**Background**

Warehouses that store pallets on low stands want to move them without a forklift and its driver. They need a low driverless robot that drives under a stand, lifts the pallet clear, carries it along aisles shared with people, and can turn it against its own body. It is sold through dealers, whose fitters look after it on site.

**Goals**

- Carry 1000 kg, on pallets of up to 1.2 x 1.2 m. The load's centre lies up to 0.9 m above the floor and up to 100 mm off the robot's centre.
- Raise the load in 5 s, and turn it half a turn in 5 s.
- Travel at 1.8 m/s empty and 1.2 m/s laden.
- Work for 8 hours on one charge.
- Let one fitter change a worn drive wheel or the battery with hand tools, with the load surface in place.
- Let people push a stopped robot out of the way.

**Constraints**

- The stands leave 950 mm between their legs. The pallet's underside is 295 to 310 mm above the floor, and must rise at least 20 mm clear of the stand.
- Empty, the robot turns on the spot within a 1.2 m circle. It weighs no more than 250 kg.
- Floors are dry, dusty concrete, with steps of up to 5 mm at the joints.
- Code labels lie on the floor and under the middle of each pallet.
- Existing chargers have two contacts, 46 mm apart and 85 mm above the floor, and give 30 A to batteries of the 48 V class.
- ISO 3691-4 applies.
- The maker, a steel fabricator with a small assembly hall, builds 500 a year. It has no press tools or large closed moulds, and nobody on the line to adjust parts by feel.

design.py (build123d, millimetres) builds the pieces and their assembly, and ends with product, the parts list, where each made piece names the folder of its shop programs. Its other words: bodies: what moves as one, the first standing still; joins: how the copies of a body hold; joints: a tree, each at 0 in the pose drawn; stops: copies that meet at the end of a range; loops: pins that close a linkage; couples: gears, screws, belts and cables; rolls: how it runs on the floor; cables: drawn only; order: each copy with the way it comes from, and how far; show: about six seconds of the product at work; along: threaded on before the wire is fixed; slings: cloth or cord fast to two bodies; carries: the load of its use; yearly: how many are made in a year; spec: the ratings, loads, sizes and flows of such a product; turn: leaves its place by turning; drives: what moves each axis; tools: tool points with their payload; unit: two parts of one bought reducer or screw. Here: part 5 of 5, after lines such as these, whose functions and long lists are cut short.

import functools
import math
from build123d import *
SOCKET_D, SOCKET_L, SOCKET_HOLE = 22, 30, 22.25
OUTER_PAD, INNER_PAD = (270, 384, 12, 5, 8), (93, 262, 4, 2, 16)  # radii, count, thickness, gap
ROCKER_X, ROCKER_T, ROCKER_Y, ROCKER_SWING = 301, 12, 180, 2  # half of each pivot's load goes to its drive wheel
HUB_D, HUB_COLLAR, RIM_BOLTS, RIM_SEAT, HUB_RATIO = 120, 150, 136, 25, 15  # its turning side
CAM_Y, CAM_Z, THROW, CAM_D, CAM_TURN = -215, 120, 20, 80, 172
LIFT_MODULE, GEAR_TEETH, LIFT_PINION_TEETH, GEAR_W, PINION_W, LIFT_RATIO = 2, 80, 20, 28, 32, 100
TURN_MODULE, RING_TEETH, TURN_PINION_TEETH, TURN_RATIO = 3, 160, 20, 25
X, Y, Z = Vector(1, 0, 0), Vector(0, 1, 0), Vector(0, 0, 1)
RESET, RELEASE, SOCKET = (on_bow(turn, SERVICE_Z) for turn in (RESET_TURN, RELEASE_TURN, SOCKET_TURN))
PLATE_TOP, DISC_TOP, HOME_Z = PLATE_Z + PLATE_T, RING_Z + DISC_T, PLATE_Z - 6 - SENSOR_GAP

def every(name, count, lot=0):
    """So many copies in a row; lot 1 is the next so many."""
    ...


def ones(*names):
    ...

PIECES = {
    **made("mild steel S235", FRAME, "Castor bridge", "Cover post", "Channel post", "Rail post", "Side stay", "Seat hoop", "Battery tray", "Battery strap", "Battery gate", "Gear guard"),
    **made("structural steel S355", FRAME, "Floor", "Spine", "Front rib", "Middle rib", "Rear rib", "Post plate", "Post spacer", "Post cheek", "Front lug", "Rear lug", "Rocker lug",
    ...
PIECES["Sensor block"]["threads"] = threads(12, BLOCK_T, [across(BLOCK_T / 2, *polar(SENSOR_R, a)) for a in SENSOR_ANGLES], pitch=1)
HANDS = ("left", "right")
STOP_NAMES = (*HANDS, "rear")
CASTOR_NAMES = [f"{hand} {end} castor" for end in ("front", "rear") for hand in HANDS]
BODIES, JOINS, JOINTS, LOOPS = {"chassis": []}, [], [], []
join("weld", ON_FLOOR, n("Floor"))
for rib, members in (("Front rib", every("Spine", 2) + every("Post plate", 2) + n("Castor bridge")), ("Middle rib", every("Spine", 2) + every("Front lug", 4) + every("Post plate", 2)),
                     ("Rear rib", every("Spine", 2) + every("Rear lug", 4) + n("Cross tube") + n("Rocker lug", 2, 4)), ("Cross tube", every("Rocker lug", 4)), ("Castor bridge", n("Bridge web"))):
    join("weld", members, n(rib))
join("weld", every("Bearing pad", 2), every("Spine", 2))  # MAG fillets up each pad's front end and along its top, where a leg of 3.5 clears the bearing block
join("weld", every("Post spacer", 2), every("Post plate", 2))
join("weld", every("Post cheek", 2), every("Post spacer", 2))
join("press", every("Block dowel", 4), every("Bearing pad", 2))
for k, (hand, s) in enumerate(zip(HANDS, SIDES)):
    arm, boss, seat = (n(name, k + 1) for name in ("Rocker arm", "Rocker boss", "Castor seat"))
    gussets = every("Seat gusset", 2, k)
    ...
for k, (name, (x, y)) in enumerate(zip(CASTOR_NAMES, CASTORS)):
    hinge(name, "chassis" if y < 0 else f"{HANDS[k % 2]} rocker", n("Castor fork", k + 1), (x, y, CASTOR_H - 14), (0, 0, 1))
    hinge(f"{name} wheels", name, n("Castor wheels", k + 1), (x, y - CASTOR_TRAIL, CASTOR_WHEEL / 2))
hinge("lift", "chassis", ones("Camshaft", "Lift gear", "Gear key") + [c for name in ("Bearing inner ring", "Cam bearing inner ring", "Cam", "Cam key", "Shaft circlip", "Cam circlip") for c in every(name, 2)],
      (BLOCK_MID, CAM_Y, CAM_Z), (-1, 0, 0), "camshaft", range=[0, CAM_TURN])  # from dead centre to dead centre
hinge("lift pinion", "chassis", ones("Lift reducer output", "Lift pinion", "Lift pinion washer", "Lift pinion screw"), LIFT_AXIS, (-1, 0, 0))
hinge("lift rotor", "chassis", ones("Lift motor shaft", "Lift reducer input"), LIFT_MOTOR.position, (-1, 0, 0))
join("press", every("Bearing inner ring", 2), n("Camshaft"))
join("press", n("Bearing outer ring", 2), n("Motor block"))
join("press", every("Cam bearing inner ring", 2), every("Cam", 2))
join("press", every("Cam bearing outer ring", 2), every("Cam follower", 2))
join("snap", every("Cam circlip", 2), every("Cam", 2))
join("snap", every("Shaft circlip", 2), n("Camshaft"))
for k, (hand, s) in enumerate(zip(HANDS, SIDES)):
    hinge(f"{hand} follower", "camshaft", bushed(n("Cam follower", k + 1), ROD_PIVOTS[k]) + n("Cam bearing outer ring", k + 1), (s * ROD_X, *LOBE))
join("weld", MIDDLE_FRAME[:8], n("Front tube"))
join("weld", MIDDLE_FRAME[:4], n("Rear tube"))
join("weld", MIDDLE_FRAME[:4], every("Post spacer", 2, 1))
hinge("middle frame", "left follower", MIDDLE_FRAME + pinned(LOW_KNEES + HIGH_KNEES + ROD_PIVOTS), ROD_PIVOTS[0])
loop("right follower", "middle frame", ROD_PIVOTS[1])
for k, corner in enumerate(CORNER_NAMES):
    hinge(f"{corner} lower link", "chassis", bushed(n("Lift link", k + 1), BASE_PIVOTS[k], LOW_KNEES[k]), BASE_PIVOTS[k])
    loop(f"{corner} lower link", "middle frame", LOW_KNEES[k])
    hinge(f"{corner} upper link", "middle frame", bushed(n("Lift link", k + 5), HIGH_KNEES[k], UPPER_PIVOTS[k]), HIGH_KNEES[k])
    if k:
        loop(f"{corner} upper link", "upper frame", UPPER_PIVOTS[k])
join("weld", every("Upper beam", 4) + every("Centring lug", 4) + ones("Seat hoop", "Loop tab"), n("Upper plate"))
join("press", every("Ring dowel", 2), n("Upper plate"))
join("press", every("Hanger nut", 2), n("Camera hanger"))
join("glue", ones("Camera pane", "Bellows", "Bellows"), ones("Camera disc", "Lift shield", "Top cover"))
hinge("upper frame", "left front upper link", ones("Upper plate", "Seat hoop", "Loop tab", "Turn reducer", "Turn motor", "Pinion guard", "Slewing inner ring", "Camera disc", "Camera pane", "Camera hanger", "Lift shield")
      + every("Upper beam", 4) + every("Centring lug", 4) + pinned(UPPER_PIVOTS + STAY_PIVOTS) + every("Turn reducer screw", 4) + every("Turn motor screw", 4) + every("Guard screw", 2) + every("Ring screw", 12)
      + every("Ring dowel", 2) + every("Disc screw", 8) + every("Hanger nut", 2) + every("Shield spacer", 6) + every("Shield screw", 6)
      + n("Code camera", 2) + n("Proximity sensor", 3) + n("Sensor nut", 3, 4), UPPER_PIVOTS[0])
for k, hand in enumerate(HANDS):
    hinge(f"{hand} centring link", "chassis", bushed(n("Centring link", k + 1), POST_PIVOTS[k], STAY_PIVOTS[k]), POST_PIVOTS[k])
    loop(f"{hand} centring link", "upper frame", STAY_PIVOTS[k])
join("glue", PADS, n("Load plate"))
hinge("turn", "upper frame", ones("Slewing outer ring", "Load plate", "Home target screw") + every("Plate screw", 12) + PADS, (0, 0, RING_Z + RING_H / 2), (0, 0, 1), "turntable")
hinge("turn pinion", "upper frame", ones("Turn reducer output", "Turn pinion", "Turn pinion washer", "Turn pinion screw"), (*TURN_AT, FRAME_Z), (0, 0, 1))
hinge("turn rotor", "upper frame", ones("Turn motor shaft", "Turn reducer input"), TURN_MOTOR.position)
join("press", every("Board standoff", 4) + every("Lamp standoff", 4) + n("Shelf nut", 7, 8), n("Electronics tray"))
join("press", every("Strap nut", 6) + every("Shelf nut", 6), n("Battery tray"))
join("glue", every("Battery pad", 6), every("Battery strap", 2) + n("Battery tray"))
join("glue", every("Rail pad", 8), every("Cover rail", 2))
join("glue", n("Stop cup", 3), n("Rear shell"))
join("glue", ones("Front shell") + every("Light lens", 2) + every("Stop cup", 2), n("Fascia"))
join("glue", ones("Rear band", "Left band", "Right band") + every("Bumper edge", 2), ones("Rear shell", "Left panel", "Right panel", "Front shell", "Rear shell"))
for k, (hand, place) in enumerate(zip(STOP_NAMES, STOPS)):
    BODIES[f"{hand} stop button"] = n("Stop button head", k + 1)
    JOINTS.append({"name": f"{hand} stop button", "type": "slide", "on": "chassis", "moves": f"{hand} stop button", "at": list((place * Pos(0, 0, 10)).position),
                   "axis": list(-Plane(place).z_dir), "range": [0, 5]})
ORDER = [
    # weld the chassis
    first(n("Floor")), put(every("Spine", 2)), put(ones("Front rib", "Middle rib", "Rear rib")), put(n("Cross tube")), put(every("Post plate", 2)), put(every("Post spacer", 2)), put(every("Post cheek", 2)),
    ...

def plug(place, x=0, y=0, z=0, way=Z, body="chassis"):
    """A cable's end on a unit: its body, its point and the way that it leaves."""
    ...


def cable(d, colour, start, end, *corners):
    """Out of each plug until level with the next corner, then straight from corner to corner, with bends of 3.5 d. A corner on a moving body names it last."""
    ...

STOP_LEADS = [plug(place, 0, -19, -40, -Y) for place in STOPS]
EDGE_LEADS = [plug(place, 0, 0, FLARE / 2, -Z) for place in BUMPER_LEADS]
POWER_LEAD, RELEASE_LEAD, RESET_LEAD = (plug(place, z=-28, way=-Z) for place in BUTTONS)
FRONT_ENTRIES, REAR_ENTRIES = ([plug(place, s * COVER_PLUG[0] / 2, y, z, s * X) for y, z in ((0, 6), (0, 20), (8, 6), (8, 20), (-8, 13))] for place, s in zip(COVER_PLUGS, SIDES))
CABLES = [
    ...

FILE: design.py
    # on the rear cover
    cable(4, "yellow", STOP_LEADS[2], REAR_ENTRIES[3], (-367, 300, 79)),
    cable(3, "yellow", EDGE_LEADS[1], REAR_ENTRIES[4], (-271, 440, 52), (-366, 339, 47)),
    cable(3, "yellow", RESET_LEAD, REAR_ENTRIES[0], (-262, 448, 69), (-359, 343, 56)),
    cable(3, "yellow", RELEASE_LEAD, REAR_ENTRIES[1], (-303, 408, 81), (-374, 333, 59)),
    cable(6, "grey", plug(SOCKET, z=-SOCKET_L, way=-Z), REAR_ENTRIES[2], (10, 482, 137), (-72, 502, 134), (-191, 471, 127), (-319, 398, 95), (-344, 344, 81)),
]

product = {
    "name": "Low-profile warehouse lifting robot, 1000 kg",
    "yearly": 500,
    "pieces": PIECES,
    "bodies": BODIES,
    "joins": JOINS,
    "joints": JOINTS,
    "loops": LOOPS,
    "stops": [{"joint": f"{hand} rocker", "at": way * ROCKER_SWING, "between": [f"Rocker arm-{k + 1}", f"Rocker buffer-{2 * k + end}"]}
              for k, hand in enumerate(HANDS) for end, way in ((1, 1), (2, -1))]
    + [{"joint": f"{hand} stop button", "at": 5, "between": [f"Stop button head-{k + 1}", f"Stop button-{k + 1}"]} for k, hand in enumerate(STOP_NAMES)],
    "couples": [*[{"follows": f"{hand} wheel rotor", "drive": f"{hand} wheel", "ratio": HUB_RATIO, "between": [f"Hub reducer input-{k + 1}", f"Hub reducer output-{k + 1}"], "unit": True}
                  for k, hand in enumerate(HANDS)],
                {"follows": "lift pinion", "drive": "lift", "ratio": -GEAR_TEETH / LIFT_PINION_TEETH, "between": ones("Lift pinion", "Lift gear")},
                {"follows": "lift rotor", "drive": "lift pinion", "ratio": LIFT_RATIO, "between": ones("Lift reducer input", "Lift reducer output"), "unit": True},
                {"follows": "turn pinion", "drive": "turn", "ratio": -RING_TEETH / TURN_PINION_TEETH, "between": ones("Turn pinion", "Slewing outer ring")},
                {"follows": "turn rotor", "drive": "turn pinion", "ratio": TURN_RATIO, "between": ones("Turn reducer input", "Turn reducer output"), "unit": True}],
    "drives": [*[{"joint": f"{hand} wheel", "by": [f"Wheel motor-{k + 1}", f"Wheel motor shaft-{k + 1}"], "rated": 45, "peak": 130, "speed": 1200, "brake": True} for k, hand in enumerate(HANDS)],
               {"joint": "lift", "by": ones("Lift motor", "Lift motor shaft"), "rated": 470, "peak": 780, "speed": 45, "brake": True},
               {"joint": "turn", "by": ones("Turn motor", "Turn motor shaft"), "rated": 215, "peak": 480, "speed": 90, "brake": True}],
    "tools": [{"on": "Load plate-1", "at": [0, 0, PLATE_TOP + OUTER_PAD[3]], "payload_kg": 1000}],
    "rolls": {"along": [0, 1, 0], "wheels": [[f"{hand} wheel", f"Tread-{k + 1}"] for k, hand in enumerate(HANDS)]
              + [[f"{name} wheels", f"Castor wheels-{k + 1}"] for k, name in enumerate(CASTOR_NAMES)]},
    "carries": [{"on": every("Outer pad", OUTER_PAD[2]), "newtons": 9810}],
    "slings": [["Bellows-1", "chassis", "upper frame"]],
    "cables": CABLES,
    "order": ORDER,
    "show": [{"move": {"roll": 400}, "seconds": 1.2}, {"move": {"lift": CAM_TURN}, "seconds": 1.6}, {"move": {"turn": 180}, "seconds": 1.6},
             {"move": {"roll": 800}, "seconds": 1.2}, {"move": {"lift": 0}, "seconds": 1.4}],
    "spec": {"size": [1090, 830, 275], "grams": 195000, "volts": 51.2, "run_hours": 8},
}
